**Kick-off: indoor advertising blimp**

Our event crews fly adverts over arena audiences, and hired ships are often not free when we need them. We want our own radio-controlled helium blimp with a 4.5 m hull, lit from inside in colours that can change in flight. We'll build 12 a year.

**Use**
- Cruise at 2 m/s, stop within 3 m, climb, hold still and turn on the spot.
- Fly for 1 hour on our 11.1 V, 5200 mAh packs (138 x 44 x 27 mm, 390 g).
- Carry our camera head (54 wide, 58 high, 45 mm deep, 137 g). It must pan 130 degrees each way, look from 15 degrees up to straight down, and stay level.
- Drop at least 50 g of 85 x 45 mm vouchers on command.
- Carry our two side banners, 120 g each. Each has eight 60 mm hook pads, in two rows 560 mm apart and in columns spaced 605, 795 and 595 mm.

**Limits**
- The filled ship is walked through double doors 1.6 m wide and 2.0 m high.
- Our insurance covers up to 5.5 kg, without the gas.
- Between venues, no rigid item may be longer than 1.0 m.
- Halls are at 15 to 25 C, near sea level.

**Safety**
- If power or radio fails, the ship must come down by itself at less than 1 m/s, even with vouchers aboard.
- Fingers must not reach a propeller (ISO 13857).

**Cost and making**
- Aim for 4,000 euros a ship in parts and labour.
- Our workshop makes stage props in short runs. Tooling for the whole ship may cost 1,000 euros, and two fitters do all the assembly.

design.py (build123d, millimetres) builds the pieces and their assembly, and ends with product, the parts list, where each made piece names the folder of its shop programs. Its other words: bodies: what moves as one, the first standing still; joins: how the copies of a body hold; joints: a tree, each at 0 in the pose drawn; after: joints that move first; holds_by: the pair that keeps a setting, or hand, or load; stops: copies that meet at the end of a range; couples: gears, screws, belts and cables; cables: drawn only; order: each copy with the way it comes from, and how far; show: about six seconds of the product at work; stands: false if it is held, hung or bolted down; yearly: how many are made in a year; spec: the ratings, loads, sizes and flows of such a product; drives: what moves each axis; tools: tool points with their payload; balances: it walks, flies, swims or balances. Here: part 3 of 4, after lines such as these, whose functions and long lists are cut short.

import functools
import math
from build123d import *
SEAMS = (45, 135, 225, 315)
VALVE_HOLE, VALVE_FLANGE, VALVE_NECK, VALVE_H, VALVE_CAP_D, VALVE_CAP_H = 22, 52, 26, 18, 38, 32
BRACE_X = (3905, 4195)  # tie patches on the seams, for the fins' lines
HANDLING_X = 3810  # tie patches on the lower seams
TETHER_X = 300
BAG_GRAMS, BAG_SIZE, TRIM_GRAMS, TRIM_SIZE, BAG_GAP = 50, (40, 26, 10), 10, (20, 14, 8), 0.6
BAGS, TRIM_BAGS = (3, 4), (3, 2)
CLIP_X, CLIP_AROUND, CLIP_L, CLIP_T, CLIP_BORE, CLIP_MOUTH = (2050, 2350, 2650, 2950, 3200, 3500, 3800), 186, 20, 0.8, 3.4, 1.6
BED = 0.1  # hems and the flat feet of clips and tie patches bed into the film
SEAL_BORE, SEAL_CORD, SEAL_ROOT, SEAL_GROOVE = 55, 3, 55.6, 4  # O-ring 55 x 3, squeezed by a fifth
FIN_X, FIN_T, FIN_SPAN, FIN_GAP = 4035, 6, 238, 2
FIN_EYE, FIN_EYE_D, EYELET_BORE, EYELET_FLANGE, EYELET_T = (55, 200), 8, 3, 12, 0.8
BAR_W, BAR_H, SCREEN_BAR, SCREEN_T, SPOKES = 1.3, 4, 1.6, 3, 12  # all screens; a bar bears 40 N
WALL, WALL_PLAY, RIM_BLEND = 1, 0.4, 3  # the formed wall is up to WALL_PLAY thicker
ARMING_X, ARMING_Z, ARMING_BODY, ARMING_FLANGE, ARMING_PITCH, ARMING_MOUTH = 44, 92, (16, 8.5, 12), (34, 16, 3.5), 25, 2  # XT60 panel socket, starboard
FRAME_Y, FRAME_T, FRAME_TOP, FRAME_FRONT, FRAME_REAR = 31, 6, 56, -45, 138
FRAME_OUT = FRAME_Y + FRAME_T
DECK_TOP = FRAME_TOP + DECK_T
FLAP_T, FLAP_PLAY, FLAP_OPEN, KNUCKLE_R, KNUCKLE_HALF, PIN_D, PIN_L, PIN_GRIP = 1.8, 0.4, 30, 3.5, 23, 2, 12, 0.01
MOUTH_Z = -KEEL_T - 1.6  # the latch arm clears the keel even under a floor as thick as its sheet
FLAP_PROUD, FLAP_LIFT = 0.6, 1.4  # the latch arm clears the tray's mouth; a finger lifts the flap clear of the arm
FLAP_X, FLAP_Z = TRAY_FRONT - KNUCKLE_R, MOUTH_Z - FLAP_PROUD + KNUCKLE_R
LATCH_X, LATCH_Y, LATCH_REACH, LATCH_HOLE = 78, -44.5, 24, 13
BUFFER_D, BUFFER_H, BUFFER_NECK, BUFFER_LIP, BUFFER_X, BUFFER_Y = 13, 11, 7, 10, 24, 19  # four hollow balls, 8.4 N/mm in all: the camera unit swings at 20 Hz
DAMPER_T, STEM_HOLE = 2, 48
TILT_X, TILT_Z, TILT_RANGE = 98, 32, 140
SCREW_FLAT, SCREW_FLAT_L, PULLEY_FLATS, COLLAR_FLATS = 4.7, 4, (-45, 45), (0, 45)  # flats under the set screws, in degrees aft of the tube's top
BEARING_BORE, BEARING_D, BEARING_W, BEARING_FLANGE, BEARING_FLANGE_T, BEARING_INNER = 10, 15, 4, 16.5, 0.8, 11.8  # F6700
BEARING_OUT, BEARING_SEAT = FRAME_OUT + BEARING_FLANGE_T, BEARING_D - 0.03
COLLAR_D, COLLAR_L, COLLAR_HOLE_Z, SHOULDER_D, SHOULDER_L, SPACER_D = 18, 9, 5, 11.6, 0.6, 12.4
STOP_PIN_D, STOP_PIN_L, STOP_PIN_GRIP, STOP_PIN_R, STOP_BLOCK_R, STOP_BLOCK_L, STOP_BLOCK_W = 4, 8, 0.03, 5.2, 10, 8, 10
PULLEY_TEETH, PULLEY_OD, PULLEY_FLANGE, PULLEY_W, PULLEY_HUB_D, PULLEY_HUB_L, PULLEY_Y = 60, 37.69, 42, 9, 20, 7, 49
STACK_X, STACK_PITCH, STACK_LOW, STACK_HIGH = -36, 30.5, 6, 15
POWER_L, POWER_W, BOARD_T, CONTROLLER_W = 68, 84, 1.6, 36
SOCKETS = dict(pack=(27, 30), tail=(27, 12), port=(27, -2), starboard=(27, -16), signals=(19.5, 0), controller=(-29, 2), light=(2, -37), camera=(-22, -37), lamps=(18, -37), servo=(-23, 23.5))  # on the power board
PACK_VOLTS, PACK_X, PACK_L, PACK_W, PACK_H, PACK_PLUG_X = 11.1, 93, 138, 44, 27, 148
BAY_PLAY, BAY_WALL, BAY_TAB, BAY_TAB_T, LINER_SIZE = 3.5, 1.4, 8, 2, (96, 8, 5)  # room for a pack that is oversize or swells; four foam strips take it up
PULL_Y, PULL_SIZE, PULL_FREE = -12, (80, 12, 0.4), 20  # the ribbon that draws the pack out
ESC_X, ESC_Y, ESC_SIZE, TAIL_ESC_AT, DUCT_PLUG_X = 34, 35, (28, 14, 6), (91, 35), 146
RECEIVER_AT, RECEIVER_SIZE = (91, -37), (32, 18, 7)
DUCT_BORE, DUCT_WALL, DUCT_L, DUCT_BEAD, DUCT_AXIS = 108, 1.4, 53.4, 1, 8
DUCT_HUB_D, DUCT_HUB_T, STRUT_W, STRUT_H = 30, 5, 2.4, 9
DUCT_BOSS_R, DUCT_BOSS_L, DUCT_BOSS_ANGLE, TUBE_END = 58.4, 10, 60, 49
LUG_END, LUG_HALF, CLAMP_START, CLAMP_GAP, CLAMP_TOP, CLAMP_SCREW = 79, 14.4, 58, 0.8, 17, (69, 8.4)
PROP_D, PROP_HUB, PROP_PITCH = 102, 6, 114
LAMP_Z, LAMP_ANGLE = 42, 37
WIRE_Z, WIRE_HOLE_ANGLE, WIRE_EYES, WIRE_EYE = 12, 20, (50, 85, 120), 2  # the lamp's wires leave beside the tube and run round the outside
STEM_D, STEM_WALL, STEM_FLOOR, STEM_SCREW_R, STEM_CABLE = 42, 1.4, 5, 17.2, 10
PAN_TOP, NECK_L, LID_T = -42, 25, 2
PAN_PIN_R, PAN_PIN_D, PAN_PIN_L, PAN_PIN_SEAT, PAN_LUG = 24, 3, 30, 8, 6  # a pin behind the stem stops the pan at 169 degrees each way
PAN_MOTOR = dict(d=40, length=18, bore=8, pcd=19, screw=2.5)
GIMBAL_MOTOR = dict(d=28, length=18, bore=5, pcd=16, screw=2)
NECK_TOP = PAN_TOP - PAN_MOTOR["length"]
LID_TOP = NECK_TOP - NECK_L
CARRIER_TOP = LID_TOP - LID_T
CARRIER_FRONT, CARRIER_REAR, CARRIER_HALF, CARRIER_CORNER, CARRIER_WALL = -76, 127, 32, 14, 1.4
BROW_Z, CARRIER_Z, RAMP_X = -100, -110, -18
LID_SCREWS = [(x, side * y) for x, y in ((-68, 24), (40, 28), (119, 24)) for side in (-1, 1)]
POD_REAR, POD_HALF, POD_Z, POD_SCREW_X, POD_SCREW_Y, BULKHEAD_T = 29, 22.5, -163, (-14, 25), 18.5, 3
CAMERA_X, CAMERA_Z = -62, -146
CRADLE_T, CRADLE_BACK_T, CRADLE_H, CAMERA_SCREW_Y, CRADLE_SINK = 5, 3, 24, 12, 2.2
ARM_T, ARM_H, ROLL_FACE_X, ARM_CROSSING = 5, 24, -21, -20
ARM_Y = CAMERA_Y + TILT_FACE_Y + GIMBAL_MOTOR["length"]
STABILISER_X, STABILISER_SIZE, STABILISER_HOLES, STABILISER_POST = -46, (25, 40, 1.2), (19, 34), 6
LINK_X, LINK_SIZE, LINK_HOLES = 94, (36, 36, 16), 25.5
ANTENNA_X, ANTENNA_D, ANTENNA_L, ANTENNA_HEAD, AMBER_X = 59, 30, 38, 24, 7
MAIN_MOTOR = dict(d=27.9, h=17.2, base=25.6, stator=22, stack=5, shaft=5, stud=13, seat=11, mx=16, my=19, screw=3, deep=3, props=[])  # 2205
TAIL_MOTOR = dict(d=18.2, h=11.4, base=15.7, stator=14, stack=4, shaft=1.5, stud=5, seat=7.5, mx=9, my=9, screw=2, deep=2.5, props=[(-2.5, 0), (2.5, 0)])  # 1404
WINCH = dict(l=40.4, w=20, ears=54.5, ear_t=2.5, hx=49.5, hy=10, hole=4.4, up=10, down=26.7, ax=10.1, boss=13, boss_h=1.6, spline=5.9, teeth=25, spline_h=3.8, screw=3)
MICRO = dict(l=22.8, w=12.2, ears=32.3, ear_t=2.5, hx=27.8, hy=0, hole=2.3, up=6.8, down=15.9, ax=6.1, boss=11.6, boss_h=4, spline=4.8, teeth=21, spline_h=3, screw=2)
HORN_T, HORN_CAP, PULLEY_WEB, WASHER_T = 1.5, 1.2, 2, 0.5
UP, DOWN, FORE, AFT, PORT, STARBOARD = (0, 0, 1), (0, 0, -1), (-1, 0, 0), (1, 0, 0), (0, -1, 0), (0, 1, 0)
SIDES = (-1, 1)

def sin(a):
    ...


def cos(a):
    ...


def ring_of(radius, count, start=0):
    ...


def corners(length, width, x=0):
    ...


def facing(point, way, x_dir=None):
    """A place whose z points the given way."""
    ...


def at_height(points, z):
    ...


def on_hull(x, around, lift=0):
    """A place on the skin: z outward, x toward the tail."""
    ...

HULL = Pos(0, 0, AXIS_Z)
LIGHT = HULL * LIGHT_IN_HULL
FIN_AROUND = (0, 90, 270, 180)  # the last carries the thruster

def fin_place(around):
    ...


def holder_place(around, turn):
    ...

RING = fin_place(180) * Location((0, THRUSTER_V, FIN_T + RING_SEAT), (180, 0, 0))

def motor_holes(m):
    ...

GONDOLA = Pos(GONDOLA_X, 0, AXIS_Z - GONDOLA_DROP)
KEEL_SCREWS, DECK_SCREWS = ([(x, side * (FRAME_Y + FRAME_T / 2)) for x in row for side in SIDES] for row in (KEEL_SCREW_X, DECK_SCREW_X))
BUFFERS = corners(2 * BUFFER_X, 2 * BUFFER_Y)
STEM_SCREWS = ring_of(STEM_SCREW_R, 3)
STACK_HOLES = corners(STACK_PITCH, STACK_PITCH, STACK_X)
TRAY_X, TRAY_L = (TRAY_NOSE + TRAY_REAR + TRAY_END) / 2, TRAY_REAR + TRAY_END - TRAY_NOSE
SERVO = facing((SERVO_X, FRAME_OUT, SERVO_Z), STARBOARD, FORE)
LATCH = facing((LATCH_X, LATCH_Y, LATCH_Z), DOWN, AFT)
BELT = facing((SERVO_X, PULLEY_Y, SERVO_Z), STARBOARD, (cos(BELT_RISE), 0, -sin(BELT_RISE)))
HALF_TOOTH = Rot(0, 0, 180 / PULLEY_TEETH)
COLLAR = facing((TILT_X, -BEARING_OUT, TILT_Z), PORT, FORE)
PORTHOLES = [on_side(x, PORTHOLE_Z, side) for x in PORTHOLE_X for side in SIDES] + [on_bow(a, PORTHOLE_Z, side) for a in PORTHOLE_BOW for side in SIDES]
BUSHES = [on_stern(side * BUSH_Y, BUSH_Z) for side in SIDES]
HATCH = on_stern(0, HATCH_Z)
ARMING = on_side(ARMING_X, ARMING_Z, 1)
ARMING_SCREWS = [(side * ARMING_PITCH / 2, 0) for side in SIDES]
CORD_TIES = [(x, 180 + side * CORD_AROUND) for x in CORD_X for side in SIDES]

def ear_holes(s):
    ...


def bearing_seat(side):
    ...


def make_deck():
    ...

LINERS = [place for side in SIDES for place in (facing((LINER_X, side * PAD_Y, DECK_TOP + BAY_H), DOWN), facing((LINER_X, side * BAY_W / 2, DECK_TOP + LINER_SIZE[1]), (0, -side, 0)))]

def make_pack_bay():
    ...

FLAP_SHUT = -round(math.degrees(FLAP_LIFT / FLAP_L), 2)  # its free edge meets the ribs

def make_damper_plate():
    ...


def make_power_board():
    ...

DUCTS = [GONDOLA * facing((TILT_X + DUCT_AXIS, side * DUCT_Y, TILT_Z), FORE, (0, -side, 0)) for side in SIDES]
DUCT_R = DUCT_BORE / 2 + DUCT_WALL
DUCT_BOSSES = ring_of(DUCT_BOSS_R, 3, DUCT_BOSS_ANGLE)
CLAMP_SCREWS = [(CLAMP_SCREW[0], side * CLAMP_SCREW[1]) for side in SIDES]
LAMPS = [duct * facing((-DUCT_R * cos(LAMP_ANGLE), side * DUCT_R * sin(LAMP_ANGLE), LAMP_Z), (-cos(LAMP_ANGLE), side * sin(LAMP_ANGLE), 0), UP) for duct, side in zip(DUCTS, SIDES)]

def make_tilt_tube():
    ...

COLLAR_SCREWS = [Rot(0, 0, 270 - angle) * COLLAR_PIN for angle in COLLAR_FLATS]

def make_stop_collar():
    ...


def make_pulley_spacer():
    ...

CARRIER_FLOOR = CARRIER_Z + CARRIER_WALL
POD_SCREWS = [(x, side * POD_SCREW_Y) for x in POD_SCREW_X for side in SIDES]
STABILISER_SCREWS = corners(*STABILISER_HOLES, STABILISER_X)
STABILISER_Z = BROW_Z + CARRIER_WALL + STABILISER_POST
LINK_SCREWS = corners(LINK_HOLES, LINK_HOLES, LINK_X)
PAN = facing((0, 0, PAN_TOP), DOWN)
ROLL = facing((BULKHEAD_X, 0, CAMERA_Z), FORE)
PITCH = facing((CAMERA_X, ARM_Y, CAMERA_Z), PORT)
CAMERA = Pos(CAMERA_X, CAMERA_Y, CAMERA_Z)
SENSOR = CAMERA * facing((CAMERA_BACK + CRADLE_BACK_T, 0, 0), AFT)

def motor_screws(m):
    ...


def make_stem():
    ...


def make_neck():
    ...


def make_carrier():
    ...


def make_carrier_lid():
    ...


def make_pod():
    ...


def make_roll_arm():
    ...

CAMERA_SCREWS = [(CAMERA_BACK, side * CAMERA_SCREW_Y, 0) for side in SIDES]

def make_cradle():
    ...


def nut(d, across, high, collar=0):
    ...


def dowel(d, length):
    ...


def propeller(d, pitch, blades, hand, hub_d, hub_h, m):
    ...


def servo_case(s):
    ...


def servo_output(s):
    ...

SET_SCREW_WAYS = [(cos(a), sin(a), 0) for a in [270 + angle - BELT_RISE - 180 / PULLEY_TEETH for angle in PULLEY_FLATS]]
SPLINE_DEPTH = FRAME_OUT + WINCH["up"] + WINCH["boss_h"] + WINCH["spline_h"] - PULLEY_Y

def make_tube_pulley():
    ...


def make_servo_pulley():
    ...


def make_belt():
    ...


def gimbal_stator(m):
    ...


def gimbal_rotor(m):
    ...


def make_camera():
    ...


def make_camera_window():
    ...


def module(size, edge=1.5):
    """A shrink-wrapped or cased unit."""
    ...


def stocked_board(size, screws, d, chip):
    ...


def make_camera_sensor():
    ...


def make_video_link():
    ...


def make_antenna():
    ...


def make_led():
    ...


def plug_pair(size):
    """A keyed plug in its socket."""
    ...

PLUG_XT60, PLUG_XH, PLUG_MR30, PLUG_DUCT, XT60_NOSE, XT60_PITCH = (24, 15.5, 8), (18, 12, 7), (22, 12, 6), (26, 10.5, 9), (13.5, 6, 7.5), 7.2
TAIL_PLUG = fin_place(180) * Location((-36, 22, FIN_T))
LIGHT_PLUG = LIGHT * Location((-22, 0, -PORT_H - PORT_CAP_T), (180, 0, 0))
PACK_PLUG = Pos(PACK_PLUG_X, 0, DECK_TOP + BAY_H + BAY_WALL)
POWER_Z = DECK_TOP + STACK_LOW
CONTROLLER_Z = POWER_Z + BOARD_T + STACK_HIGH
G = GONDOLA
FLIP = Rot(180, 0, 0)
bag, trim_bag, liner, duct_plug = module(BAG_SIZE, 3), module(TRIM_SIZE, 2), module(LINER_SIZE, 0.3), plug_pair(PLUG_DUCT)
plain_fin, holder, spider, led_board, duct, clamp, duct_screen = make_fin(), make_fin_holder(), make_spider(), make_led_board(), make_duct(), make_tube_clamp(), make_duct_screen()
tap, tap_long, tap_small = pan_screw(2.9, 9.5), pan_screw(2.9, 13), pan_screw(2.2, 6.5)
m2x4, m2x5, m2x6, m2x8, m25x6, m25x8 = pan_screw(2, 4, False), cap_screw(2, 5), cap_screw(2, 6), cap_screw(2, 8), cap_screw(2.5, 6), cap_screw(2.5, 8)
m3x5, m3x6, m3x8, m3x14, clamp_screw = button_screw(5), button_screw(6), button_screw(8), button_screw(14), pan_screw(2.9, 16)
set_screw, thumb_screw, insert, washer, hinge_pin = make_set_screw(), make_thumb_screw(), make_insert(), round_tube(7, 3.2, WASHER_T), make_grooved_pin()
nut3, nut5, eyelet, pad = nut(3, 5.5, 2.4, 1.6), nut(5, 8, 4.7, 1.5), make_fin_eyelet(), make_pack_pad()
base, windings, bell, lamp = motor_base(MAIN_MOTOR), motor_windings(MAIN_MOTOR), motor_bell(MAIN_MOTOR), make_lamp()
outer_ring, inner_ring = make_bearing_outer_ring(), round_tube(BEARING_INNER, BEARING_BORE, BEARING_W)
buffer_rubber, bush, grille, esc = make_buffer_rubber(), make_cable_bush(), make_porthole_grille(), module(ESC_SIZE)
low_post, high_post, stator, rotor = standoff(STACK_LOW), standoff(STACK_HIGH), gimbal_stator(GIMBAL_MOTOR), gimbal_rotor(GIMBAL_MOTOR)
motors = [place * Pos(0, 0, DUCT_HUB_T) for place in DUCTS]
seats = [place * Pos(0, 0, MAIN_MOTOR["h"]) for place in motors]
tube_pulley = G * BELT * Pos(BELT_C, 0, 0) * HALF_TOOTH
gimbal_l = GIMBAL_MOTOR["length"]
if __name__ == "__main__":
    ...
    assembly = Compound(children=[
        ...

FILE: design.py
        G * Pos(LATCH_X, LATCH_Y, MOUTH_Z - FLAP_PROUD - HORN_T) * FLIP * m2x4,  # Latch arm screw-1
        *[G * LATCH * Pos(*p) * FLIP * tap_small for p in ear_holes(MICRO)],  # Latch servo screw
        G * SERVO * servo_case(WINCH),  # Tilt servo-1
        G * BELT * HALF_TOOTH * Pos(0, 0, FRAME_OUT - PULLEY_Y) * servo_output(WINCH),  # Tilt servo output-1
        *[G * SERVO * Pos(*p, -FRAME_T) * FLIP * m3x14 for p in ear_holes(WINCH)],  # Tilt servo screw
        *[G * SERVO * Pos(*p, WINCH["ear_t"]) * washer for p in ear_holes(WINCH)],  # Tilt servo washer
        *[G * SERVO * Pos(*p, WINCH["ear_t"] + WASHER_T) * nut3 for p in ear_holes(WINCH)],  # Tilt servo nut
        G * BELT * HALF_TOOTH * make_servo_pulley(),  # Servo pulley-1
        G * BELT * Pos(0, 0, SPLINE_DEPTH + PULLEY_WEB) * m3x6,  # Servo pulley screw-1
        G * BELT * Pos(0, 0, PULLEY_W / 2) * make_belt(),  # Belt-1
        tube_pulley * make_tube_pulley(),  # Tube pulley-1
        *[tube_pulley * facing((x * (SCREW_FLAT + 4), y * (SCREW_FLAT + 4), -PULLEY_HUB_L / 2), (x, y, 0), UP) * set_screw for x, y, _ in SET_SCREW_WAYS],  # Pulley set screw
        *[G * bearing_seat(side) * outer_ring for side in SIDES],  # Bearing outer ring
        *[G * bearing_seat(side) * Pos(0, 0, BEARING_FLANGE_T - BEARING_W) * inner_ring for side in SIDES],  # Bearing inner ring
        G * facing((TILT_X, BEARING_OUT, TILT_Z), STARBOARD) * make_pulley_spacer(),  # Pulley spacer-1
        G * COLLAR * make_stop_collar(),  # Stop collar-1
        G * COLLAR * facing((STOP_PIN_R, 0, COLLAR_HOLE_Z), AFT) * dowel(STOP_PIN_D, STOP_PIN_L),  # Stop pin-1
        *[G * COLLAR * place * Pos(0, 0, SCREW_FLAT - COLLAR_D / 2 + 4) * set_screw for place in COLLAR_SCREWS],  # Collar set screw
        G * Location((TILT_X, 0, TILT_Z), (0, 0, 90)) * make_tilt_tube(),  # Tilt tube-1
        *[place * duct for place in DUCTS],  # Duct
        *[place * clamp for place in DUCTS],  # Tube clamp
        *[place * Pos(*p, CLAMP_TOP) * clamp_screw for place in DUCTS for p in CLAMP_SCREWS],  # Clamp screw
        *[place * Pos(0, 0, DUCT_L) * duct_screen for place in DUCTS],  # Duct screen
        *[place * Pos(*p, DUCT_L + SCREEN_T) * tap for place in DUCTS for p in DUCT_BOSSES],  # Duct screen screw
        *[place * base for place in motors],  # Main motor base
        *[place * windings for place in motors],  # Main motor windings
        *[place * bell for place in motors],  # Main motor bell
        *[place * Pos(*p) * FLIP * m3x8 for place in DUCTS for p in motor_holes(MAIN_MOTOR)],  # Main motor screw
        seats[0] * propeller(PROP_D, PROP_PITCH, 3, 1, 13, PROP_HUB, MAIN_MOTOR),  # Port propeller-1
        seats[1] * propeller(PROP_D, PROP_PITCH, 3, -1, 13, PROP_HUB, MAIN_MOTOR),  # Starboard propeller-1
        *[place * Pos(0, 0, PROP_HUB) * nut5 for place in seats],  # Propeller nut
        LAMPS[0] * lamp,  # Red lamp-1
        LAMPS[1] * lamp,  # Green lamp-1
        G * Pos(0, 0, FRAME_TOP) * make_deck(),  # Deck-1
        G * Pos(0, 0, DECK_TOP) * make_pack_bay(),  # Pack bay-1
        *[G * place * liner for place in LINERS],  # Bay liner
        *[G * Pos(*p, DECK_TOP) * tap for p in DECK_SCREWS[:2]],  # Deck screw
        *[G * Pos(*p, DECK_TOP + BAY_TAB_T) * tap for p in DECK_SCREWS[2:]],  # Deck screw
        *[G * Pos(*p, DECK_TOP) * low_post for p in STACK_HOLES],  # Low standoff
        *[G * facing(p, DOWN) * nut3 for p in at_height(STACK_HOLES, FRAME_TOP)],  # Standoff nut
        G * Pos(STACK_X, 0, POWER_Z) * make_power_board(),  # Power board-1
        *[G * Pos(*p, POWER_Z + BOARD_T) * high_post for p in STACK_HOLES],  # High standoff
        G * Pos(STACK_X, 0, CONTROLLER_Z) * stocked_board((CONTROLLER_W, CONTROLLER_W, BOARD_T), corners(STACK_PITCH, STACK_PITCH), 3.2, 12),  # Flight controller-1
        *[G * Pos(*p, CONTROLLER_Z + BOARD_T) * m3x6 for p in STACK_HOLES],  # Controller screw
        *[G * Pos(ESC_X, side * ESC_Y, DECK_TOP) * esc for side in SIDES],  # Motor controller
        G * Pos(*TAIL_ESC_AT, DECK_TOP) * esc,  # Motor controller-3
        *[G * Pos(DUCT_PLUG_X, side * ESC_Y, DECK_TOP) * duct_plug for side in SIDES],  # Duct plug
        G * Pos(*RECEIVER_AT, DECK_TOP) * module(RECEIVER_SIZE, 1),  # Receiver-1
        G * Pos(PACK_X, 0, DECK_TOP) * module((PACK_L, PACK_W, PACK_H), 3),  # Battery-1
        G * Pos(PACK_X + (PACK_L - PULL_SIZE[0]) / 2 + PULL_FREE, PULL_Y, DECK_TOP + PACK_H) * module(PULL_SIZE, 0.1),  # Pull tab-1
        G * PACK_PLUG * plug_pair(PLUG_XT60),  # Battery plug-1
        *[G * Pos(*p) * buffer_rubber for p in BUFFERS],  # Buffer rubber
        G * Pos(0, 0, BUFFER_H) * make_damper_plate(),  # Damper plate-1
        *[G * Pos(*p, BUFFER_H + DAMPER_T) * tap for p in STEM_SCREWS],  # Stem screw
        G * Pos(0, 0, PAN_TOP) * make_stem(),  # Stem-1
        G * Pos(0, PAN_PIN_R, PAN_TOP + PAN_PIN_SEAT - PAN_PIN_L) * dowel(PAN_PIN_D, PAN_PIN_L),  # Pan stop pin-1
        G * PAN * gimbal_stator(PAN_MOTOR),  # Pan stator-1
        G * PAN * gimbal_rotor(PAN_MOTOR),  # Pan rotor-1
        *[G * Pos(*p, PAN_TOP + STEM_FLOOR) * m25x8 for p in motor_screws(PAN_MOTOR)],  # Pan stator screw
        *[G * facing(p, DOWN) * m25x8 for p in at_height(motor_screws(PAN_MOTOR), NECK_TOP - STEM_FLOOR)],  # Pan rotor screw
        G * facing((0, 0, NECK_TOP), DOWN) * make_neck(),  # Neck-1
        G * Pos(0, 0, CARRIER_TOP) * make_carrier_lid(),  # Carrier lid-1
        *[G * facing(p, DOWN) * tap for p in at_height(STEM_SCREWS, CARRIER_TOP)],  # Neck screw
        G * make_carrier(),  # Carrier-1
        *[G * Pos(*p, LID_TOP) * tap for p in LID_SCREWS],  # Lid screw
        G * Pos(STABILISER_X, 0, STABILISER_Z) * stocked_board(STABILISER_SIZE, corners(*STABILISER_HOLES), 2.4, 9),  # Gimbal controller-1
        *[G * Pos(*p, STABILISER_Z + STABILISER_SIZE[2]) * tap_small for p in STABILISER_SCREWS],  # Gimbal controller screw
        G * Pos(LINK_X, 0, CARRIER_FLOOR) * make_video_link(),  # Video link-1
        *[G * facing(p, DOWN) * m2x5 for p in at_height(LINK_SCREWS, CARRIER_Z)],  # Video link screw
        G * facing((ANTENNA_X, 0, CARRIER_Z), DOWN) * make_antenna(),  # Antenna-1
        G * Pos(ANTENNA_X, 0, CARRIER_FLOOR) * nut(6.35, 8, 2),  # Antenna nut-1
        G * make_pod(),  # Pod-1
        *[G * Pos(*p, CARRIER_FLOOR) * tap for p in POD_SCREWS],  # Pod screw
        G * facing((AMBER_X, 0, POD_Z + CARRIER_WALL + 1), DOWN) * make_led(),  # Amber lamp-1
        *[G * place * stator for place in (ROLL, PITCH)],  # Gimbal stator
        *[G * place * rotor for place in (ROLL, PITCH)],  # Gimbal rotor
        *[G * ROLL * Pos(*p, -BULKHEAD_T) * FLIP * m2x6 for p in motor_screws(GIMBAL_MOTOR)],  # Roll stator screw
        *[G * ROLL * Pos(*p, gimbal_l + ARM_T) * m2x8 for p in motor_screws(GIMBAL_MOTOR)],  # Roll rotor screw
        G * Pos(ROLL_FACE_X, 0, CAMERA_Z) * make_roll_arm(),  # Roll arm-1
        *[G * PITCH * Pos(*p, -ARM_T) * FLIP * m2x8 for p in motor_screws(GIMBAL_MOTOR)],  # Tilt stator screw

        *[G * PITCH * Pos(*p, gimbal_l + CRADLE_T - CRADLE_SINK) * m2x6 for p in motor_screws(GIMBAL_MOTOR)],  # Tilt rotor screw
        G * CAMERA * make_cradle(),  # Cradle-1
        G * CAMERA * make_camera(),  # Camera-1
        G * CAMERA * make_camera_window(),  # Camera window-1
        G * SENSOR * make_camera_sensor(),  # Camera sensor-1
        *[G * CAMERA * facing((x + CRADLE_BACK_T, y, z), AFT) * m25x6 for x, y, z in CAMERA_SCREWS],  # Camera screw
    ])


# ================================================================ product
def n(name, *numbers):
    """Names of copies: n("Pin", 3) gives the first three, n("Pin", 2, 4) the second to the fourth."""
    first, last = numbers if len(numbers) == 2 else (1, numbers[0] if numbers else 1)
    return [f"{name}-{k}" for k in range(first, last + 1)]


def where(place, *point):
    return [round(v, 3) for v in (place * Pos(*(point or (0, 0, 0)))).position]


def way(place, *direction):
    return [round(v, 5) for v in (place * Pos(*(direction or UP))).position - place.position]


def made(folder, material, finish, **more):
    return {"folder": folder, "material": material, "finish": finish, **more}


def unit(name, material, finish, grams, **more):
    return {"bought": name, "material": material, "finish": finish, "grams": grams, **more}


def standard(name, finish="black steel"):
    return {"bought": name, "finish": finish}


def thread(male, d, start, end, pitch=None):
    return {"male": male, "d": d, "pitch": pitch or {2: 0.4, 2.5: 0.45, 3: 0.5, 4: 0.7, 5: 0.8}[d], "from": list(start), "to": list(end)}


def tapped(points, d, z0, z1):
    return [thread(False, d, (*p, z0), (*p, z1)) for p in points]


def put(copies, direction=None, travel=40, **more):
    return {"put": [copies] if isinstance(copies, str) else copies, **({"from": list(direction), "travel": travel} if direction else {}), **more}


def each(copies, places, travel=20, **more):
    """One step a copy, each from the z of its place."""
    return [put(copy, way(place), travel, **more) for copy, place in zip(copies, places)]


def group(name, steps, direction, travel):
    return [{"group": name, "steps": steps}, put("@" + name, direction, travel)]


def stops(body, place, *rows):
    """Points of a cable in the given coordinates: x, y, z and, where it matters, its direction."""
    return [(body, Vector(where(place, *r[:3])), Vector(way(place, *r[3])) if len(r) > 3 else None) for r in rows]


def lead(d, finish, *runs):
    rows, through = [row for run in runs for row in run], []
    for k, (body, point, direction) in enumerate(rows):
        if direction is None:
            direction = sum(((b[1] - a[1]).normalized() for a, b in zip(rows[max(k - 1, 0):k + 1], rows[max(k - 1, 0) + 1:k + 2])), Vector())
        through.append([body, [round(v, 2) for v in point], [round(v, 3) for v in direction.normalized()]])
    return {"d": d, "finish": finish, "through": through}


def wires(d, finishes, *runs):
    """Single wires, side by side along one way."""
    strands, last = [lead(d, finish) for finish in finishes], None
    for body, point, direction in lead(d, None, *runs)["through"]:
        along = Vector(direction)
        across = across - (last + along) * across.dot(along) / (1 + last.dot(along)) if last else Plane(point, z_dir=along).x_dir
        last = along
        for strand, (u, v) in zip(strands, ring_of(d / 2 / sin(180 / len(strands)), len(strands))):
            strand["through"].append([body, [round(c, 2) for c in Vector(point) + across * u + along.cross(across) * v], direction])
    return strands


PHASES, PAIR, SERVO_LEAD, TWIN = ["black rubber"] * 3, ["red rubber", "black rubber"], ["brown rubber", "red rubber", "orange rubber"], ["black rubber", "grey rubber"]


def inside(*rows, body="ship"):
    return stops(body, GONDOLA, *rows)


def socket(name, direction, dy=0):
    return (STACK_X + SOCKETS[name][0], SOCKETS[name][1] + dy, POWER_Z + BOARD_T + 1, direction)


def through_bush(k):
    return stops("ship", GONDOLA * BUSHES[k], (0, 0, -7, UP), (0, 0, 6, UP))


def duct_plug_end(k, end, z):
    """A duct's plug lies on the other side of the deck; its contacts are crimped on, drawn through the tube, and then pushed into the housing."""
    return (DUCT_PLUG_X + end * PLUG_DUCT[0] / 2, -SIDES[k] * ESC_Y, DECK_TOP + z, AFT)


def motor_lead(k):
    """From the controller to the duct's plug; from there round the deck's corner, in a slack loop into the tube, and along the duct's twin strut."""
    s = SIDES[k]
    return [*wires(1.8, PHASES, inside((ESC_X + ESC_SIZE[0] / 2, -s * ESC_Y, 60.5, AFT), (62, -s * 44, 64), (78, -s * 50, 65, AFT), (104, -s * 50, 66, AFT), (121, -s * 41, 67), duct_plug_end(k, -1, 5))),
            *wires(1.8, PHASES, inside(duct_plug_end(k, 1, 5), (167, -s * 41, 54, DOWN), (154, -s * 35, 45), (136, -s * 24, 47), (125, -s * 13, 48), (113, -s * 4, 47, FORE)),
                   inside((TILT_X, s * 5, 36), (TILT_X, s * 20, 31.3, (0, s, 0)), body="beam"), stops("beam", DUCTS[k], (TUBE_END - 4, 0, DUCT_AXIS - 0.7, FORE), (13, 0, DUCT_HUB_T + 2, FORE)))]


def lamp_lead(k):
    """From the power board to the duct's plug; from there through the tube, out through the duct's wall, and round its outside."""
    s, r = SIDES[k], DUCT_R + WIRE_EYE / 2

    def round_duct(angle, radius, z, heading):
        return (radius * cos(angle), s * radius * sin(angle), z, (cos(angle + heading), s * sin(angle + heading), 0))

    eyes = [round_duct(WIRE_EYES[0] + j * (WIRE_EYES[1] - WIRE_EYES[0]) / 2, r, WIRE_Z, 90) for j in range(-1, 5)]
    return [*wires(0.7, [WHITE] * 2, inside(socket("lamps", UP), (-12, -35, 82), (8, -22 - s * 10, 86), (20, -s * 36, 78), (60, -s * 41, 72), (116, -s * 36, 71), duct_plug_end(k, -1, 8))),
            *wires(0.7, [WHITE] * 2, inside(duct_plug_end(k, 1, 2), (164, -s * 40, 53, DOWN), (152, -s * 31, 41), (124, -s * 22, 42), (108, -s * 14, 44), (104, -s * 3, 43)),
                   inside((TILT_X, s * 7, 37), (TILT_X, s * 19, 34.2, (0, s, 0)), body="beam"),
                   stops("beam", DUCTS[k], (TUBE_END - 2, 0, DUCT_AXIS + 2.2, FORE), (43, 6 * s, WIRE_Z, (0, s, 0)), round_duct(WIRE_HOLE_ANGLE, DUCT_R - 5, WIRE_Z, 0), round_duct(WIRE_HOLE_ANGLE, DUCT_R, WIRE_Z, 0),
                         round_duct(WIRE_HOLE_ANGLE + 5, r + 2.5, WIRE_Z, 90), *eyes, round_duct(180 - LAMP_ANGLE - 8, r, WIRE_Z + 6, 90)[:3], (*round_duct(180 - LAMP_ANGLE, r, LAMP_Z - 8, 0)[:3], UP)))]


def supply_lead(name, y):
    return wires(2.2, PAIR, inside(socket(name, UP), (STACK_X + SOCKETS[name][0], SOCKETS[name][1], 80, UP), (1, (SOCKETS[name][1] + y) / 2, 91), (10, y, 80, DOWN), (10, y, 71, DOWN), (ESC_X - ESC_SIZE[0] / 2, y, 61, AFT)))


def signal_lead(dy, *rows):
    return wires(0.7, TWIN, inside(socket("signals", UP, dy), (STACK_X + SOCKETS["signals"][0], dy, 74, UP), *rows))


def gimbal_socket(y, direction):
    return (STABILISER_X + STABILISER_SIZE[0] / 2, y, STABILISER_Z + 2.8, direction)


def along_roll_arm(dz, *end):
    """Out of the roll motor's shaft, round the arm, and into the back of the tilt motor."""
    z, crossing = CAMERA_Z + dz, ROLL_FACE_X + ARM_CROSSING
    return inside((ROLL_FACE_X - 1.5, 0, z, FORE), (ROLL_FACE_X - ARM_T - 2.5, 6, z, STARBOARD), (ROLL_FACE_X - ARM_T - 2.5, ARM_Y - 24, z, STARBOARD), (crossing, ARM_Y, z, STARBOARD), (crossing, ARM_Y + ARM_T, z, STARBOARD),
                  ((crossing + CAMERA_X) / 2, ARM_Y + 15, z, FORE), (CAMERA_X, ARM_Y + ARM_T, z, PORT), *end, body="roll arm")


def brace(around, side, x):
    eye = fin_place(around) * Pos(*FIN_EYE, FIN_T / 2 + side * (FIN_T / 2 + EYELET_T + 0.3))
    return lead(0.4, "white plastic", stops("ship", eye, (0, 0, 0)), stops("ship", HULL * on_hull(x, around + side * 45), (0, 0, 7)))


GLOW, SEAM_GLOW, PATCH_GLOW = "#0a9cf8 plastic", "#0878cc plastic", "#2a7ca8 plastic"
WHITE, BLACK = "white plastic", "black plastic"
MAIN_NAME, TAIL_NAME = "brushless outrunner motor 2205, 2300 KV, shaft 5", "brushless outrunner motor 1404, 3800 KV, shaft 1.5"
PAN_NAME, GIMBAL_NAME = "brushless gimbal motor 3506, hollow shaft, magnetic encoder, 0.1 N m", "brushless gimbal motor 2208, hollow shaft, magnetic encoder, 0.07 N m"
WINCH_NAME, MICRO_NAME = "winch servo, standard case, one turn, 1.5 N m at 5 V", "hobby servo micro 13 g, metal gears, 0.18 N m"
BEARING_NAME, BAG_NAME = "flanged ball bearing F6700ZZ, 10 x 15 x 4", "bag of steel shot, {} g, with a hook-tape back"
VALVE_NAME, CAMERA_NAME, ARMING_NAME = "non-return fill valve 22 mm with screw cap", "camera head 5K, 24 to 165 mm zoom, 12 V 6 W", "arming plug XT60 with its panel socket, 60 A"
TAP, TAP_LONG = standard("TAPPING 2.9x9.5"), standard("TAPPING 2.9x13")
BRIGHT_TAP, LOCK_NUT = standard("TAPPING 2.9x9.5", "zinc steel"), standard("ISO10511 M3", "zinc steel")
LIGHT_OUT, RING_OUT, HATCH_OUT = way(LIGHT, *DOWN), way(RING), way(HATCH)
PATCH_GORES = [(f"Banner patch-{k + 1}", f"Gore-{1 + k // 8}") for k in range(16)]
GORE_AT = {0: "Gore-3", 90: "Gore-1", 180: "Belly gore-1", 270: "Gore-2"}
FINS = [*n("Fin", 3), "Thruster fin-1"]
TIES = [(x, a) for a in SEAMS for x in BRACE_X] + [(HANDLING_X, a) for a in SEAMS[1:3]] + [(TETHER_X, 180), *CORD_TIES]
STAY_TIE = f"Tie patch-{len(TIES) + 1}"
BALLAST = [(n("Bow ballast", BAGS[0]), n("Trim bag", TRIM_BAGS[0])), (n("Stern ballast", BAGS[1]), n("Trim bag", TRIM_BAGS[0] + 1, sum(TRIM_BAGS)))]


def seam_step(k):
    return put(f"Seam tape-{k + 1}", way(Rot(SEAMS[k], 0, 0)), 100)


def fin_steps(k):
    place, spars = fin_place(FIN_AROUND[k]), [f"Long spar-{k + 1}", f"Short spar-{k + 1}"]
    thruster = [put("Tail ring-1", way(RING, *DOWN), 40), put(["Tail motor base-1", "Tail motor windings-1", "Tail motor bell-1"], RING_OUT, 40), put(n("Tail motor screw", 4), way(RING, *DOWN), 15),
                put("Tail propeller-1", RING_OUT, 20), put(n("Tail propeller screw", 2), RING_OUT, 15), put("Tail screen-1", RING_OUT, 10), put(n("Tail screen screw", 3), RING_OUT, 15),
                put("Tail plug-1", way(place), 15)]
    return [*each(n("Fin holder", 2 * k + 1, 2 * k + 2), [holder_place(FIN_AROUND[k], turn) for turn in (0, 180)]),
            *group(f"fin {k + 1}", [put(FINS[k]), put(spars, way(place), 10), put(f"Fin eyelet-{k + 1}", way(place, *DOWN), 15), *(thruster if k == 3 else [])], way(place, 0, 1, 0), 40)]


def duct_steps(k):
    c = k + 1
    return [*group(f"duct {c}", [put(f"Duct-{c}"), put([f"Main motor {part}-{c}" for part in ("base", "windings", "bell")], FORE, 60), put(n("Main motor screw", 4 * k + 1, 4 * c), AFT, 15),
                                 put(("Port propeller-1", "Starboard propeller-1")[k], FORE, 40), put(f"Propeller nut-{c}", FORE, 30), put(f"Duct screen-{c}", FORE, 10),
                                 put(n("Duct screen screw", 3 * k + 1, 3 * c), FORE, 15), put(("Red lamp-1", "Green lamp-1")[k], way(LAMPS[k]), 10)], (0, SIDES[k], 0), 40),
            put(f"Tube clamp-{c}", FORE, 60), put(n("Clamp screw", 2 * k + 1, 2 * c), FORE, 25)]


product = {
    "name": "Indoor illuminated blimp drone, 4.5 m",
    "yearly": 12,
    "balances": True,
    "stands": False,
    "pieces": {
        "Gore": made("gore", "fabric", GLOW),
        "Belly gore": made("belly_gore", "fabric", GLOW),
        "Nose cap": made("nose_cap", "fabric", GLOW),
        "Tail cap": made("tail_cap", "fabric", GLOW),
        "Seam tape": unit("polyurethane seam tape, 15 mm wide", "fabric", SEAM_GLOW, 7),
        "Fill valve": unit(VALVE_NAME, "TPU", BLACK, 7, threads=[thread(True, VALVE_NECK, (0, 0, VALVE_H), (0, 0, 3), 3)]),
        "Valve cap": unit(VALVE_NAME, "PP", BLACK, 9, threads=[thread(False, VALVE_NECK, (0, 0, 3), (0, 0, VALVE_H), 3)]),
        "Banner patch": made("banner_patch", "fabric", PATCH_GLOW),
        "Tie patch": made("tie_patch", "PETG", "#2a9ccc plastic"),
        "Bow pocket": made("bow_pocket", "fabric", GLOW),
        "Stern pocket": made("stern_pocket", "fabric", GLOW),
        "Bow ballast": unit(BAG_NAME.format(BAG_GRAMS), "steel shot in fabric", WHITE, BAG_GRAMS),
        "Stern ballast": unit(BAG_NAME.format(BAG_GRAMS), "steel shot in fabric", WHITE, BAG_GRAMS),
        "Trim bag": unit(BAG_NAME.format(TRIM_GRAMS), "steel shot in fabric", WHITE, TRIM_GRAMS),
        "Cable clip": unit("self-adhesive cable clip 20 x 20", "PA6", GLOW, 0.6),
        "Hook and loop strip": unit("self-adhesive hook-and-loop tape, 20 mm wide, 1 m, mated pair", "fabric", WHITE, 20),
        "Light port": made("light_port", "resin", WHITE),
        "Port insert": standard("INSERT M3x4", "brass"),
        "Port cap": made("port_cap", "resin", WHITE),
        "Port seal": {**standard(f"ORING {SEAL_BORE}x{SEAL_CORD}", "black rubber"), "material": "rubber NBR"},
        "Relief valve": unit("umbrella relief valve 18 mm, opens at 3 mbar", "silicone", "white rubber", 0.4),
        "Port screw": standard("ISO7380 M3x6", "zinc steel"),
        "Light plug": unit("keyed 4-pole plug and socket, 2.5 mm pitch, 3 A", "PA6", WHITE, 1.5),
        "Light stalk": unit("carbon fibre tube 8 x 6", "carbon fibre", BLACK, 30),
        "Light core": made("light_core", "aluminium 6063-T6", "clear anodised"),
        "Spider": made("spider", "ASA", WHITE),
        "LED board": made("led_board", "FR4", WHITE),
        "Thermal cut-out": unit("bimetal thermal cut-out 70 C, normally closed, 5 A, with two leads", "steel", "steel", 2),
        "Fin": made("fin", "foam", WHITE),
        "Thruster fin": made("thruster_fin", "foam", WHITE),
        "Long spar": unit("carbon fibre tube 4 x 3, white, 220 long", "carbon fibre", WHITE, 1.9),
        "Short spar": unit("carbon fibre tube 4 x 3, white, 130 long", "carbon fibre", WHITE, 1.1),
        "Fin eyelet": made("fin_eyelet", "PETG", WHITE),
        "Fin holder": made("fin_holder", "PETG", WHITE),
        "Tail ring": made("tail_ring", "ASA", WHITE),
        "Tail screen": made("tail_screen", "acetal (POM)", WHITE),
        "Tail screen screw": BRIGHT_TAP,
        "Tail motor base": unit(TAIL_NAME, "aluminium 7075", "black anodised", 1.3, threads=tapped(motor_holes(TAIL_MOTOR), 2, 0, TAIL_MOTOR["deep"])),
        "Tail motor windings": unit(TAIL_NAME, "copper on silicon steel", "copper", 4),
        "Tail motor bell": unit(TAIL_NAME, "aluminium and steel", "grey anodised", 4.2, threads=tapped(TAIL_MOTOR["props"], 2, TAIL_MOTOR["h"], TAIL_MOTOR["h"] - 2.5)),
        "Tail motor screw": standard("ISO4762 M2x5"),
        "Tail propeller": unit("reversible two-blade propeller 96 mm, T-mount", "PC", BLACK, 1.6),
        "Tail propeller screw": standard("ISO4762 M2x8"),
        "Tail plug": unit("keyed 3-pole plug and socket MR30, 15 A", "PA6", WHITE, 3),
        "Gondola shell": made("gondola_shell", "ABS", WHITE),
        "Keel plate": made("keel_plate", "phenolic laminate", BLACK),
        "Keel screw": TAP,
        "Hatch": made("hatch", "ABS", WHITE),
        "Hatch cushion": made("hatch_cushion", "foam", WHITE),
        "Pack pad": made("pack_pad", "foam", "dark grey plastic"),
        "Porthole grille": made("porthole_grille", "PETG", BLACK),
        "Hatch frame": made("hatch_frame", "ASA", WHITE),
        "Hatch insert": standard("INSERT M3x4", "brass"),
        "Thumb screw": unit("knurled thumb screw M3 x 8, low head 12 x 2.5, nylon", "PA6", WHITE, 0.4, threads=[thread(True, 3, (0, 0, 0), (0, 0, -8))]),
        "Cable bush": unit("strain relief bushing, hole 8 x 7.3, round cord 3.8", "pa6", WHITE, 0.54),
        "Arming socket": unit(ARMING_NAME, "PA6", "yellow plastic", 6, threads=tapped(ARMING_SCREWS, 3, -WALL, -WALL - ARMING_FLANGE[2])),
        "Arming plug": unit(ARMING_NAME, "PA6", "red plastic", 5),
        "Arming socket screw": standard("ISO7380 M3x5", "zinc steel"),
        "Port frame": made("port_frame", "PETG", BLACK),
        "Starboard frame": made("starboard_frame", "PETG", BLACK),
        "Drop tray": made("drop_tray", "PETG", BLACK),
        "Tray screw": TAP_LONG,
        "Drop flap": made("drop_flap", "PETG", BLACK),
        "Hinge pin": unit("grooved pin 2 x 12, grooves over half its length, ISO 8745", "steel", "steel", 0.3),
        "Latch servo": unit(MICRO_NAME, "pa6, glass-filled", BLACK, 12.7),
        "Latch servo output": unit(MICRO_NAME, "brass", "brass", 0.7, threads=tapped([(0, 0)], 2, 13.8, 9.8)),
        "Latch arm": unit("servo horn, single arm 24 mm, 21-tooth spline", "pom", BLACK, 0.5),
        "Latch arm screw": standard("ISO7045 M2x4"),
        "Latch servo screw": standard("TAPPING 2.2x6.5"),
        "Tilt servo": unit(WINCH_NAME, "pa6, glass-filled", BLACK, 58.8),
        "Tilt servo output": unit(WINCH_NAME, "brass", "brass", 1.2, threads=tapped([(0, 0)], 3, 15.4, 10.6)),
        "Tilt servo screw": standard("ISO7380 M3x14"),
        "Tilt servo washer": standard("ISO7089 M3", "zinc steel"),
        "Tilt servo nut": LOCK_NUT,
        "Servo pulley": unit("timing pulley GT2, 60 teeth, 6 mm belt, 25-tooth servo spline", "aluminium 6061", "black anodised", 20),
        "Servo pulley screw": standard("ISO7380 M3x6"),
        "Belt": unit("timing belt round-tooth 2 mm, 6 wide, endless, 280 long, 140 teeth", "rubber", "black rubber", 2.1, flexible=True),
        "Tube pulley": unit("timing pulley GT2, 60 teeth, 6 mm belt, bore 10", "aluminium 6061", "black anodised", 30,
                            threads=[thread(False, 3, *[(x * r, y * r, -PULLEY_HUB_L / 2) for r in (PULLEY_HUB_D / 2, BEARING_BORE / 2)]) for x, y, _ in SET_SCREW_WAYS]),
        "Pulley set screw": standard("ISO4026 M3x4"),
        "Bearing outer ring": unit(BEARING_NAME, "bearing steel 100Cr6", "steel", 1.4),
        "Bearing inner ring": unit(BEARING_NAME, "bearing steel 100Cr6", "steel", 0.8),
        "Pulley spacer": made("pulley_spacer", "aluminium 6061-T6", "aluminium"),
        "Stop collar": made("stop_collar", "aluminium 6061-T6", "aluminium"),
        "Stop pin": standard("ISO2338 4x8", "steel"),
        "Collar set screw": standard("ISO4026 M3x4"),
        "Tilt tube": made("tilt_tube", "aluminium 6061-T6", "aluminium"),
        "Duct": made("duct", "ASA", WHITE),
        "Tube clamp": made("tube_clamp", "ASA", WHITE),
        "Clamp screw": standard("TAPPING 2.9x16", "zinc steel"),
        "Duct screen": made("duct_screen", "acetal (POM)", WHITE),
        "Duct screen screw": BRIGHT_TAP,
        "Main motor base": unit(MAIN_NAME, "aluminium 7075", "black anodised", 4.1, threads=tapped(motor_holes(MAIN_MOTOR), 3, 0, MAIN_MOTOR["deep"])),
        "Main motor windings": unit(MAIN_NAME, "copper on silicon steel", "copper", 12.2),
        "Main motor bell": unit(MAIN_NAME, "aluminium and steel", "grey anodised", 12.8, threads=[thread(True, 5, (0, 0, MAIN_MOTOR["h"]), (0, 0, MAIN_MOTOR["h"] + MAIN_MOTOR["stud"]))]),
        "Main motor screw": standard("ISO7380 M3x8", "zinc steel"),
        "Port propeller": unit("reversible three-blade propeller 102 x 114 mm, right-handed, bore 5", "PC", BLACK, 3.4),
        "Starboard propeller": unit("reversible three-blade propeller 102 x 114 mm, left-handed, bore 5", "PC", BLACK, 3.4),
        "Propeller nut": standard("ISO7040 M5"),
        "Red lamp": unit("self-adhesive LED navigation lamp, red, 12 V 0.3 W", "PC", "#ff2838 plastic", 1.5),
        "Green lamp": unit("self-adhesive LED navigation lamp, green, 12 V 0.3 W", "PC", "#20d050 plastic", 1.5),
        "Deck": made("deck", "phenolic laminate", BLACK),
        "Pack bay": made("pack_bay", "PETG", BLACK),
        "Bay liner": unit("self-adhesive soft foam tape 8 x 5, with a slip face", "foam", "dark grey plastic", 0.3),
        "Deck screw": TAP,
        "Low standoff": unit("male-female hexagon standoff M3 x 6 + 6, 5.5 across flats, nylon", "PA6", BLACK, 0.2, threads=[thread(True, 3, (0, 0, 0), (0, 0, -6)), *tapped([(0, 0)], 3, STACK_LOW, STACK_LOW - 5.2)]),
        "High standoff": unit("male-female hexagon standoff M3 x 15 + 6, 5.5 across flats, nylon", "PA6", BLACK, 0.5, threads=[thread(True, 3, (0, 0, 0), (0, 0, -6)), *tapped([(0, 0)], 3, STACK_HIGH, STACK_HIGH - 5.2)]),
        "Standoff nut": LOCK_NUT,
        "Power board": made("power_board", "FR4", "green plastic"),
        "Flight controller": unit("flight controller 30.5 mm with gyros, accelerometers, compass and barometer, 5 V 1 W", "FR4", "#1c3c8c plastic", 9),
        "Controller screw": standard("ISO7380 M3x6"),
        "Motor controller": unit("reversible sensorless brushless speed controller, 3 cells, 20 A", "FR4", BLACK, 7),
        "Duct plug": unit("keyed 6-pole plug and socket with crimp contacts, 3 mm pitch, 12.5 A", "PA6", BLACK, 4),
        "Receiver": unit("radio receiver 2.4 GHz, 16 channels, telemetry and failsafe, 5 V 0.5 W", "ABS", "dark grey plastic", 6),
        "Battery": unit("lithium polymer battery pack, 3 cells, 11.1 V 5200 mAh, with protection and thermistor", "lithium polymer", "#20304c plastic", 390),
        "Pull tab": unit("self-adhesive ribbon, 12 mm wide", "fabric", "red plastic", 0.3),
        "Battery plug": unit("keyed 2-pole plug and socket XT60, 60 A", "PA6", "yellow plastic", 7),
        "Buffer rubber": unit("gimbal damper ball 13 mm, for 7 mm holes, hard grade, 2.1 N/mm, 250 g load", "silicone", "black rubber", 1, flexible=True),
        "Damper plate": made("damper_plate", "phenolic laminate", BLACK),
        "Stem screw": TAP,
        "Stem": made("stem", "PETG", BLACK),
        "Pan stop pin": standard("ISO2338 3x30"),
        "Pan stator": unit(PAN_NAME, "aluminium and steel", "black anodised", 46, threads=tapped(motor_screws(PAN_MOTOR), 2.5, 0, 4)),
        "Pan rotor": unit(PAN_NAME, "aluminium and steel", "black anodised", 34, threads=tapped(motor_screws(PAN_MOTOR), 2.5, PAN_MOTOR["length"], PAN_MOTOR["length"] - 3.8)),
        "Pan stator screw": standard("ISO4762 M2.5x8"),
        "Pan rotor screw": standard("ISO4762 M2.5x8"),
        "Neck": made("neck", "PETG", BLACK),
        "Carrier lid": made("carrier_lid", "phenolic laminate", BLACK),
        "Neck screw": TAP,
        "Carrier": made("carrier", "PETG", BLACK),
        "Lid screw": TAP,
        "Gimbal controller": unit("three-axis brushless gimbal controller with encoder inputs, 12 V 1.5 A", "FR4", "#1c3c8c plastic", 8),
        "Gimbal controller screw": standard("TAPPING 2.2x6.5"),
        "Video link": unit("fan-cooled video transmitter 5 GHz with recorder, 12 V 6 W", "aluminium", "dark grey paint", 36, threads=tapped(corners(LINK_HOLES, LINK_HOLES), 2, 0, 5)),
        "Video link screw": standard("ISO4762 M2x5"),
        "Antenna": unit("circular antenna 5.8 GHz with bulkhead socket", "ABS", BLACK, 9, threads=[thread(True, 6.35, (0, 0, -7), (0, 0, 0), 0.706)]),
        "Antenna nut": unit("bulkhead nut 1/4-36", "brass", "brass", 0.5, threads=[thread(False, 6.35, (0, 0, 0), (0, 0, 2), 0.706)]),
        "Pod": made("pod", "PETG", BLACK),
        "Pod screw": TAP,
        "Amber lamp": standard("LED 5", "#ffb020 plastic"),
        "Gimbal stator": unit(GIMBAL_NAME, "aluminium and steel", "black anodised", 23, threads=tapped(motor_screws(GIMBAL_MOTOR), 2, 0, 4)),
        "Gimbal rotor": unit(GIMBAL_NAME, "aluminium and steel", "black anodised", 16, threads=tapped(motor_screws(GIMBAL_MOTOR), 2, GIMBAL_MOTOR["length"], GIMBAL_MOTOR["length"] - 3.8)),
        "Roll stator screw": standard("ISO4762 M2x6"),
        "Roll rotor screw": standard("ISO4762 M2x8"),
        "Roll arm": made("roll_arm", "PETG", BLACK),
        "Tilt stator screw": standard("ISO4762 M2x8"),
        "Tilt rotor screw": standard("ISO4762 M2x6"),
        "Cradle": made("cradle", "PETG", BLACK),
        "Camera": unit(CAMERA_NAME, "aluminium", BLACK, 135, threads=[thread(False, 2.5, p, (p[0] - 5, *p[1:])) for p in CAMERA_SCREWS]),
        "Camera window": unit(CAMERA_NAME, "glass", "#203050 plastic", 2),
        "Camera sensor": unit("inertial sensor board of the gimbal controller, 3 gyros and 3 accelerometers, 3.3 V", "FR4", BLACK, 0.6),
        "Camera screw": standard("ISO4762 M2.5x6"),
    },
    "bodies": {
        "ship": ["Belly gore-1"],
        "beam": ["Tilt tube-1", "Tube pulley-1", "Pulley spacer-1", "Stop collar-1", "Stop pin-1", *n("Collar set screw", 2), "Red lamp-1", "Green lamp-1", *n("Clamp screw", 4), *n("Duct screen screw", 6), *n("Main motor screw", 8),
                 *[c for name in ("Pulley set screw", "Bearing inner ring", "Duct", "Tube clamp", "Duct screen", "Main motor base", "Main motor windings") for c in n(name, 2)]],
        "servo pulley": ["Tilt servo output-1", "Servo pulley-1", "Servo pulley screw-1"],
        "port propeller": ["Main motor bell-1", "Port propeller-1", "Propeller nut-1"],
        "starboard propeller": ["Main motor bell-2", "Starboard propeller-1", "Propeller nut-2"],
        "tail propeller": ["Tail motor bell-1", "Tail propeller-1", *n("Tail propeller screw", 2)],
        "latch": ["Latch servo output-1", "Latch arm-1", "Latch arm screw-1"],
        "flap": ["Drop flap-1"],
        "carrier": ["Pan rotor-1", "Neck-1", "Carrier lid-1", "Carrier-1", "Gimbal controller-1", "Video link-1", "Antenna-1", "Antenna nut-1", "Pod-1", "Amber lamp-1", "Gimbal stator-1", *n("Neck screw", 3), *n("Lid screw", 6),
                    *[c for name in ("Pan rotor screw", "Gimbal controller screw", "Video link screw", "Pod screw", "Roll stator screw") for c in n(name, 4)]],
        "roll arm": ["Gimbal rotor-1", "Roll arm-1", "Gimbal stator-2", *n("Roll rotor screw", 4), *n("Tilt stator screw", 4)],
        "camera": ["Gimbal rotor-2", "Cradle-1", "Camera-1", "Camera window-1", "Camera sensor-1", *n("Tilt rotor screw", 4), *n("Camera screw", 2)],
    },
    # Every screw that goes into metal without a lock nut is set with a dry thread-locking compound that is safe on PC, ABS and ASA; the set screws, on their flats, take 0.3 N m.
    "joins": [
        # the hull's welds are radio-frequency welds
        *[[f"Seam tape-{k + 1}", GORE_AT[(a + side * 45) % 360], "weld"] for k, a in enumerate(SEAMS) for side in SIDES],
        *[[cap, gore, "weld"] for cap in ("Nose cap-1", "Tail cap-1") for gore in GORE_AT.values()],
        *[[cap, tape, "weld"] for cap in ("Nose cap-1", "Tail cap-1") for tape in n("Seam tape", 4)],
        *[[c, pocket, "glue"] for pocket, (bags, trim) in zip(("Bow pocket-1", "Stern pocket-1"), BALLAST) for c in bags + trim],  # hook-and-loop, which peels off
        ["Fill valve-1", "Tail cap-1", "glue"],
        *[[patch, gore, "glue"] for patch, gore in PATCH_GORES],
        *[[f"Tie patch-{k + 1}", f"Seam tape-{SEAMS.index(a) + 1}" if a in SEAMS else "Belly gore-1", "glue"] for k, (_, a) in enumerate(TIES)],
        [STAY_TIE, "Gore-3", "glue"],
        *[[c, "Belly gore-1", "glue"] for c in [*n("Cable clip", len(CLIP_X)), "Light port-1", "Bow pocket-1", "Stern pocket-1"]],
        *[["Hook and loop strip-1", host, "glue"] for host in ("Belly gore-1", "Gondola shell-1")],  # hook on one, loop on the other, drawn as one strip: the gondola peels off
        *[[c, "Gondola shell-1", "glue"] for c in [*n("Porthole grille", len(PORTHOLES)), "Hatch frame-1"]],
        *[[c, "Hatch-1", "glue"] for c in ["Hatch cushion-1", *n("Pack pad", 2)]],
        ["Light plug-1", "Port cap-1", "glue"], ["Relief valve-1", "Port cap-1", "snap"],
        *[[c, "Light core-1", "glue"] for c in [*n("LED board", 4), "Thermal cut-out-1"]],  # thermally conductive adhesive, over the whole face
        *[[c, "Light stalk-1", "glue"] for c in ["Port cap-1", *n("Spider", 2)]],
        *[[c, "Light port-1", "glue"] for c in n("Port insert", 3)],  # with epoxy, since resin doesn't melt
        *[[c, "Hatch frame-1", "press"] for c in n("Hatch insert", 2)],  # knurled and melted in
        *[[f"Fin holder-{2 * k + j + 1}", GORE_AT[a], "glue"] for k, a in enumerate(FIN_AROUND) for j in (0, 1)],
        *[[f"{spar}-{k + 1}", fin_name, "glue"] for k, fin_name in enumerate(FINS) for spar in ("Long spar", "Short spar", "Fin eyelet")],
        # the spars only push into their holders, and the fin's four lines keep them there
        *[[f"{spar}-{k + 1}", f"Fin holder-{2 * k + j + 1}", "press"] for k in range(4) for j, spar in enumerate(("Long spar", "Short spar"))],
        ["Tail ring-1", "Thruster fin-1", "glue"], ["Tail plug-1", "Thruster fin-1", "glue"],
        *[[c, "Gondola shell-1", "snap"] for c in n("Cable bush", 2)],
        *[[c, "Drop tray-1", "press"] for c in n("Hinge pin", 2)],
        ["Bearing outer ring-1", "Port frame-1", "press"], ["Bearing outer ring-2", "Starboard frame-1", "press"],  # a light push; the flanges, collar and spacer hold them
        ["Stop pin-1", "Stop collar-1", "press"], ["Pan stop pin-1", "Stem-1", "press"],
        *[[c, plate, "snap"] for c in n("Buffer rubber", 4) for plate in ("Keel plate-1", "Damper plate-1")],
        ["Arming plug-1", "Arming socket-1", "press"],  # held by its sprung contacts, and pulled by hand
        *[[c, "Tilt tube-1", "clamp"] for c in [*n("Tube clamp", 2), *n("Duct", 2)]],
        ["Red lamp-1", "Duct-1", "glue"], ["Green lamp-1", "Duct-2", "glue"], ["Amber lamp-1", "Pod-1", "glue"], ["Camera sensor-1", "Cradle-1", "glue"], ["Pull tab-1", "Battery-1", "glue"],
        *[[c, "Deck-1", "glue"] for c in [*n("Motor controller", 3), *n("Duct plug", 2), "Receiver-1"]],  # double-sided tape
        *[[c, "Pack bay-1", "glue"] for c in n("Bay liner", len(LINERS))],
        ["Battery plug-1", "Pack bay-1", "rests"],  # on its leads, which let it be drawn out through the hatch
    ],
    "joints": [
        {"name": "thrust tilt", "type": "hinge", "on": "ship", "moves": "beam", "at": where(GONDOLA, TILT_X, 0, TILT_Z), "axis": STARBOARD, "range": [-TILT_RANGE, TILT_RANGE]},
        {"name": "tilt servo", "type": "hinge", "on": "ship", "moves": "servo pulley", "at": where(GONDOLA * SERVO), "axis": STARBOARD},
        {"name": "port propeller", "type": "hinge", "on": "beam", "moves": "port propeller", "at": where(DUCTS[0]), "axis": FORE},
        {"name": "starboard propeller", "type": "hinge", "on": "beam", "moves": "starboard propeller", "at": where(DUCTS[1]), "axis": FORE},
        {"name": "tail thruster", "type": "hinge", "on": "ship", "moves": "tail propeller", "at": where(RING), "axis": RING_OUT},
        {"name": "camera pan", "type": "hinge", "on": "ship", "moves": "carrier", "at": where(GONDOLA * PAN), "axis": UP, "range": [-150, 150]},
        {"name": "camera roll", "type": "hinge", "on": "carrier", "moves": "roll arm", "at": where(GONDOLA * ROLL), "axis": AFT, "range": [-25, 25]},  # the gimbal controller's limit
        {"name": "camera tilt", "type": "hinge", "on": "roll arm", "moves": "camera", "at": where(GONDOLA * PITCH), "axis": STARBOARD, "range": [-90, 20]},
        {"name": "drop latch", "type": "hinge", "on": "ship", "moves": "latch", "at": where(GONDOLA * LATCH), "axis": DOWN, "range": [0, 90]},
        {"name": "drop flap", "type": "hinge", "on": "ship", "moves": "flap", "at": where(GONDOLA, FLAP_X, 0, FLAP_Z), "axis": STARBOARD, "range": [FLAP_SHUT, FLAP_OPEN],
         "after": {"drop latch": 90}, "holds_by": ["Latch arm-1", "Drop flap-1"]},  # falls open; it is shut by hand when the tray is loaded
    ],
    "stops": [{"joint": "drop flap", "at": at, "between": ["Drop flap-1", "Drop tray-1"]} for at in (FLAP_SHUT, FLAP_OPEN)],
    "couples": [{"follows": "tilt servo", "drive": "thrust tilt", "between": ["Servo pulley-1", "Tube pulley-1"], "belt": "Belt-1"}],
    "drives": [  # the controllers limit the main motors to 12 A and the tail motor to 5 A: 3.5 N each and 1.1 N of thrust
        {"joint": "thrust tilt", "by": ["Tilt servo-1", "Tilt servo output-1"], "rated": 0.5, "peak": 1, "speed": 200},
        *[{"joint": f"{name} propeller", "by": [f"Main motor base-{k}", f"Main motor bell-{k}"], "rated": 0.04, "peak": 0.05, "speed": 120000} for k, name in ((1, "port"), (2, "starboard"))],
        {"joint": "tail thruster", "by": ["Tail motor base-1", "Tail motor bell-1"], "rated": 0.01, "peak": 0.0125, "speed": 120000},
        {"joint": "camera pan", "by": ["Pan stator-1", "Pan rotor-1"], "rated": 0.08, "peak": 0.1, "speed": 60},
        {"joint": "camera roll", "by": ["Gimbal stator-1", "Gimbal rotor-1"], "rated": 0.05, "peak": 0.07, "speed": 60},
        {"joint": "camera tilt", "by": ["Gimbal stator-2", "Gimbal rotor-2"], "rated": 0.05, "peak": 0.07, "speed": 60},
        {"joint": "drop latch", "by": ["Latch servo-1", "Latch servo output-1"], "rated": 0.06, "peak": 0.18, "speed": 600},
    ],
    "tools": [{"on": "Drop flap-1", "at": where(GONDOLA, TRAY_X, 0, 0), "payload_kg": 0.1}],  # the vouchers; a full tray weighs 60 g
    # Rails. Pack, 11.1 V: plug, arming plug and 30 A fuse to the power board. Pulling the arming plug cuts every drive; the pilot's kill switch or
    #   a lost signal stops the motors through the flight controller and keeps the latch shut.
    #   11.1 V, 10 A each: two 20 A controllers on the deck, and from them three wires each, by the duct's plug and through the tilt tube, to the main motors.
    #   11.1 V, 4 A: the third controller, and from it three wires along the belly to the tail motor.
    #   11.1 V, 2.3 A with all colours on, fused at 3 A: the four LED boards, whose sixteen strings each have a current sink. Red, green and blue are switched
    #     low-side on the power board; four wires are spliced below the core, and the common one passes the thermal cut-out.
    #   11.1 V, 1.5 A, fused at 3 A and filtered: video link, camera, amber lamp (with a 1k resistor in its lead) and gimbal controller, by the loom through the stem.
    #     The gimbal controller drives the pan, roll and tilt motors and reads their encoders and the inertial sensor on the cradle, through the hollow shafts.
    #   11.1 V, 50 mA, fused at 0.5 A: the two navigation lamps, by the ducts' plugs and through the tilt tube.
    #   5 V, 3 A, from the power board's first converter: the tilt servo alone (2.5 A at stall), by three wires from its own socket.
    #   5 V, 2 A, from the second: flight controller, and through it the receiver and the latch servo (1 A in all at its stall; three wires each).
    #   Each motor controller has a signal pair from the power board.
    "cables": [
        *[lead(3.2, colour, inside((PACK_X + PACK_L / 2, y, 62, AFT), (176, y, 76, UP)), stops("ship", GONDOLA * PACK_PLUG, (12, y, 4, FORE))) for colour, y in zip(PAIR, (3.6, -3.6))],
        lead(3.2, PAIR[0], stops("ship", GONDOLA * PACK_PLUG, (-12, 3.6, 4, FORE)), inside((114, -12, 95), (90, -36, 103, FORE), (62, -10, 98), (48, 30, 95)), stops("ship", GONDOLA * ARMING, (3.6, 0, -16, UP))),
        lead(3.2, PAIR[0], stops("ship", GONDOLA * ARMING, (-3.6, 0, -16, DOWN)), inside((24, 35, 98, FORE), (4, 33.6, 100, FORE), (-9, 33.6, 87, DOWN), socket("pack", DOWN, 3.6))),
        lead(3.2, PAIR[1], stops("ship", GONDOLA * PACK_PLUG, (-12, -3.6, 4, FORE)), inside((116, -18, 94), (90, -47, 103, FORE), (52, -12, 98), (26, 18, 100), (4, 26.4, 100, FORE), (-9, 26.4, 87, DOWN), socket("pack", DOWN, -3.6))),
        *[wire for s in SIDES for wire in signal_lead(2 * s, (-4, 9 * s, 88), (12, 27 * s, 78, DOWN), (ESC_X - ESC_SIZE[0] / 2, 30 * s, 61, AFT))],
        *signal_lead(0, (-4, 6, 92), (20, 29, 84), (56, 30, 68), (TAIL_ESC_AT[0] - 14, 30, 61, AFT)),
        *supply_lead("port", ESC_Y), *supply_lead("starboard", -ESC_Y), *motor_lead(0), *motor_lead(1), *lamp_lead(0), *lamp_lead(1),
        *wires(1.6, PAIR, inside(socket("tail", UP), (-9, 12, 80, UP), (6, 24, 90), (30, 33, 77), (58, 39, 68), (TAIL_ESC_AT[0] - 14, 39.5, 61, AFT))),
        *wires(1.4, [WHITE] * 3, inside((TAIL_ESC_AT[0] + 14, 35, 61, AFT), (130, 35, 72), (152, 28, 100), (174, 13, 110)), through_bush(1), inside((230, 30, 100), (280, 70, 113)),
               *[stops("ship", HULL * on_hull(x, CLIP_AROUND), (0, 0, CLIP_T + CLIP_BORE / 2 + 0.2 - BED, AFT)) for x in CLIP_X], stops("ship", TAIL_PLUG, (-70, -10, 12), (-11, 0, 3, AFT))),
        *wires(1.2, [WHITE] * 3, stops("ship", TAIL_PLUG, (11, 0, 3, AFT), (27, 4, 10)), stops("ship", RING, (3, 52, -3, PORT), (3.5, 24, -3, PORT), (3.6, 12.5, 0, UP), (3.6, 12.5, 2.5, UP), (2.4, 7, 5.5))),
        *wires(1.2, [WHITE] * 4, inside(socket("light", UP), (-34, -37, 76, UP), (-18, -38, 90, AFT), (90, -34, 92), (150, -24, 103), (174, -13, 110)), through_bush(0), inside((220, -12, 86), (246, -10, 72, AFT), (305, -3, 96)),
               stops("ship", LIGHT_PLUG, (-9, 0, 3.5, AFT))),
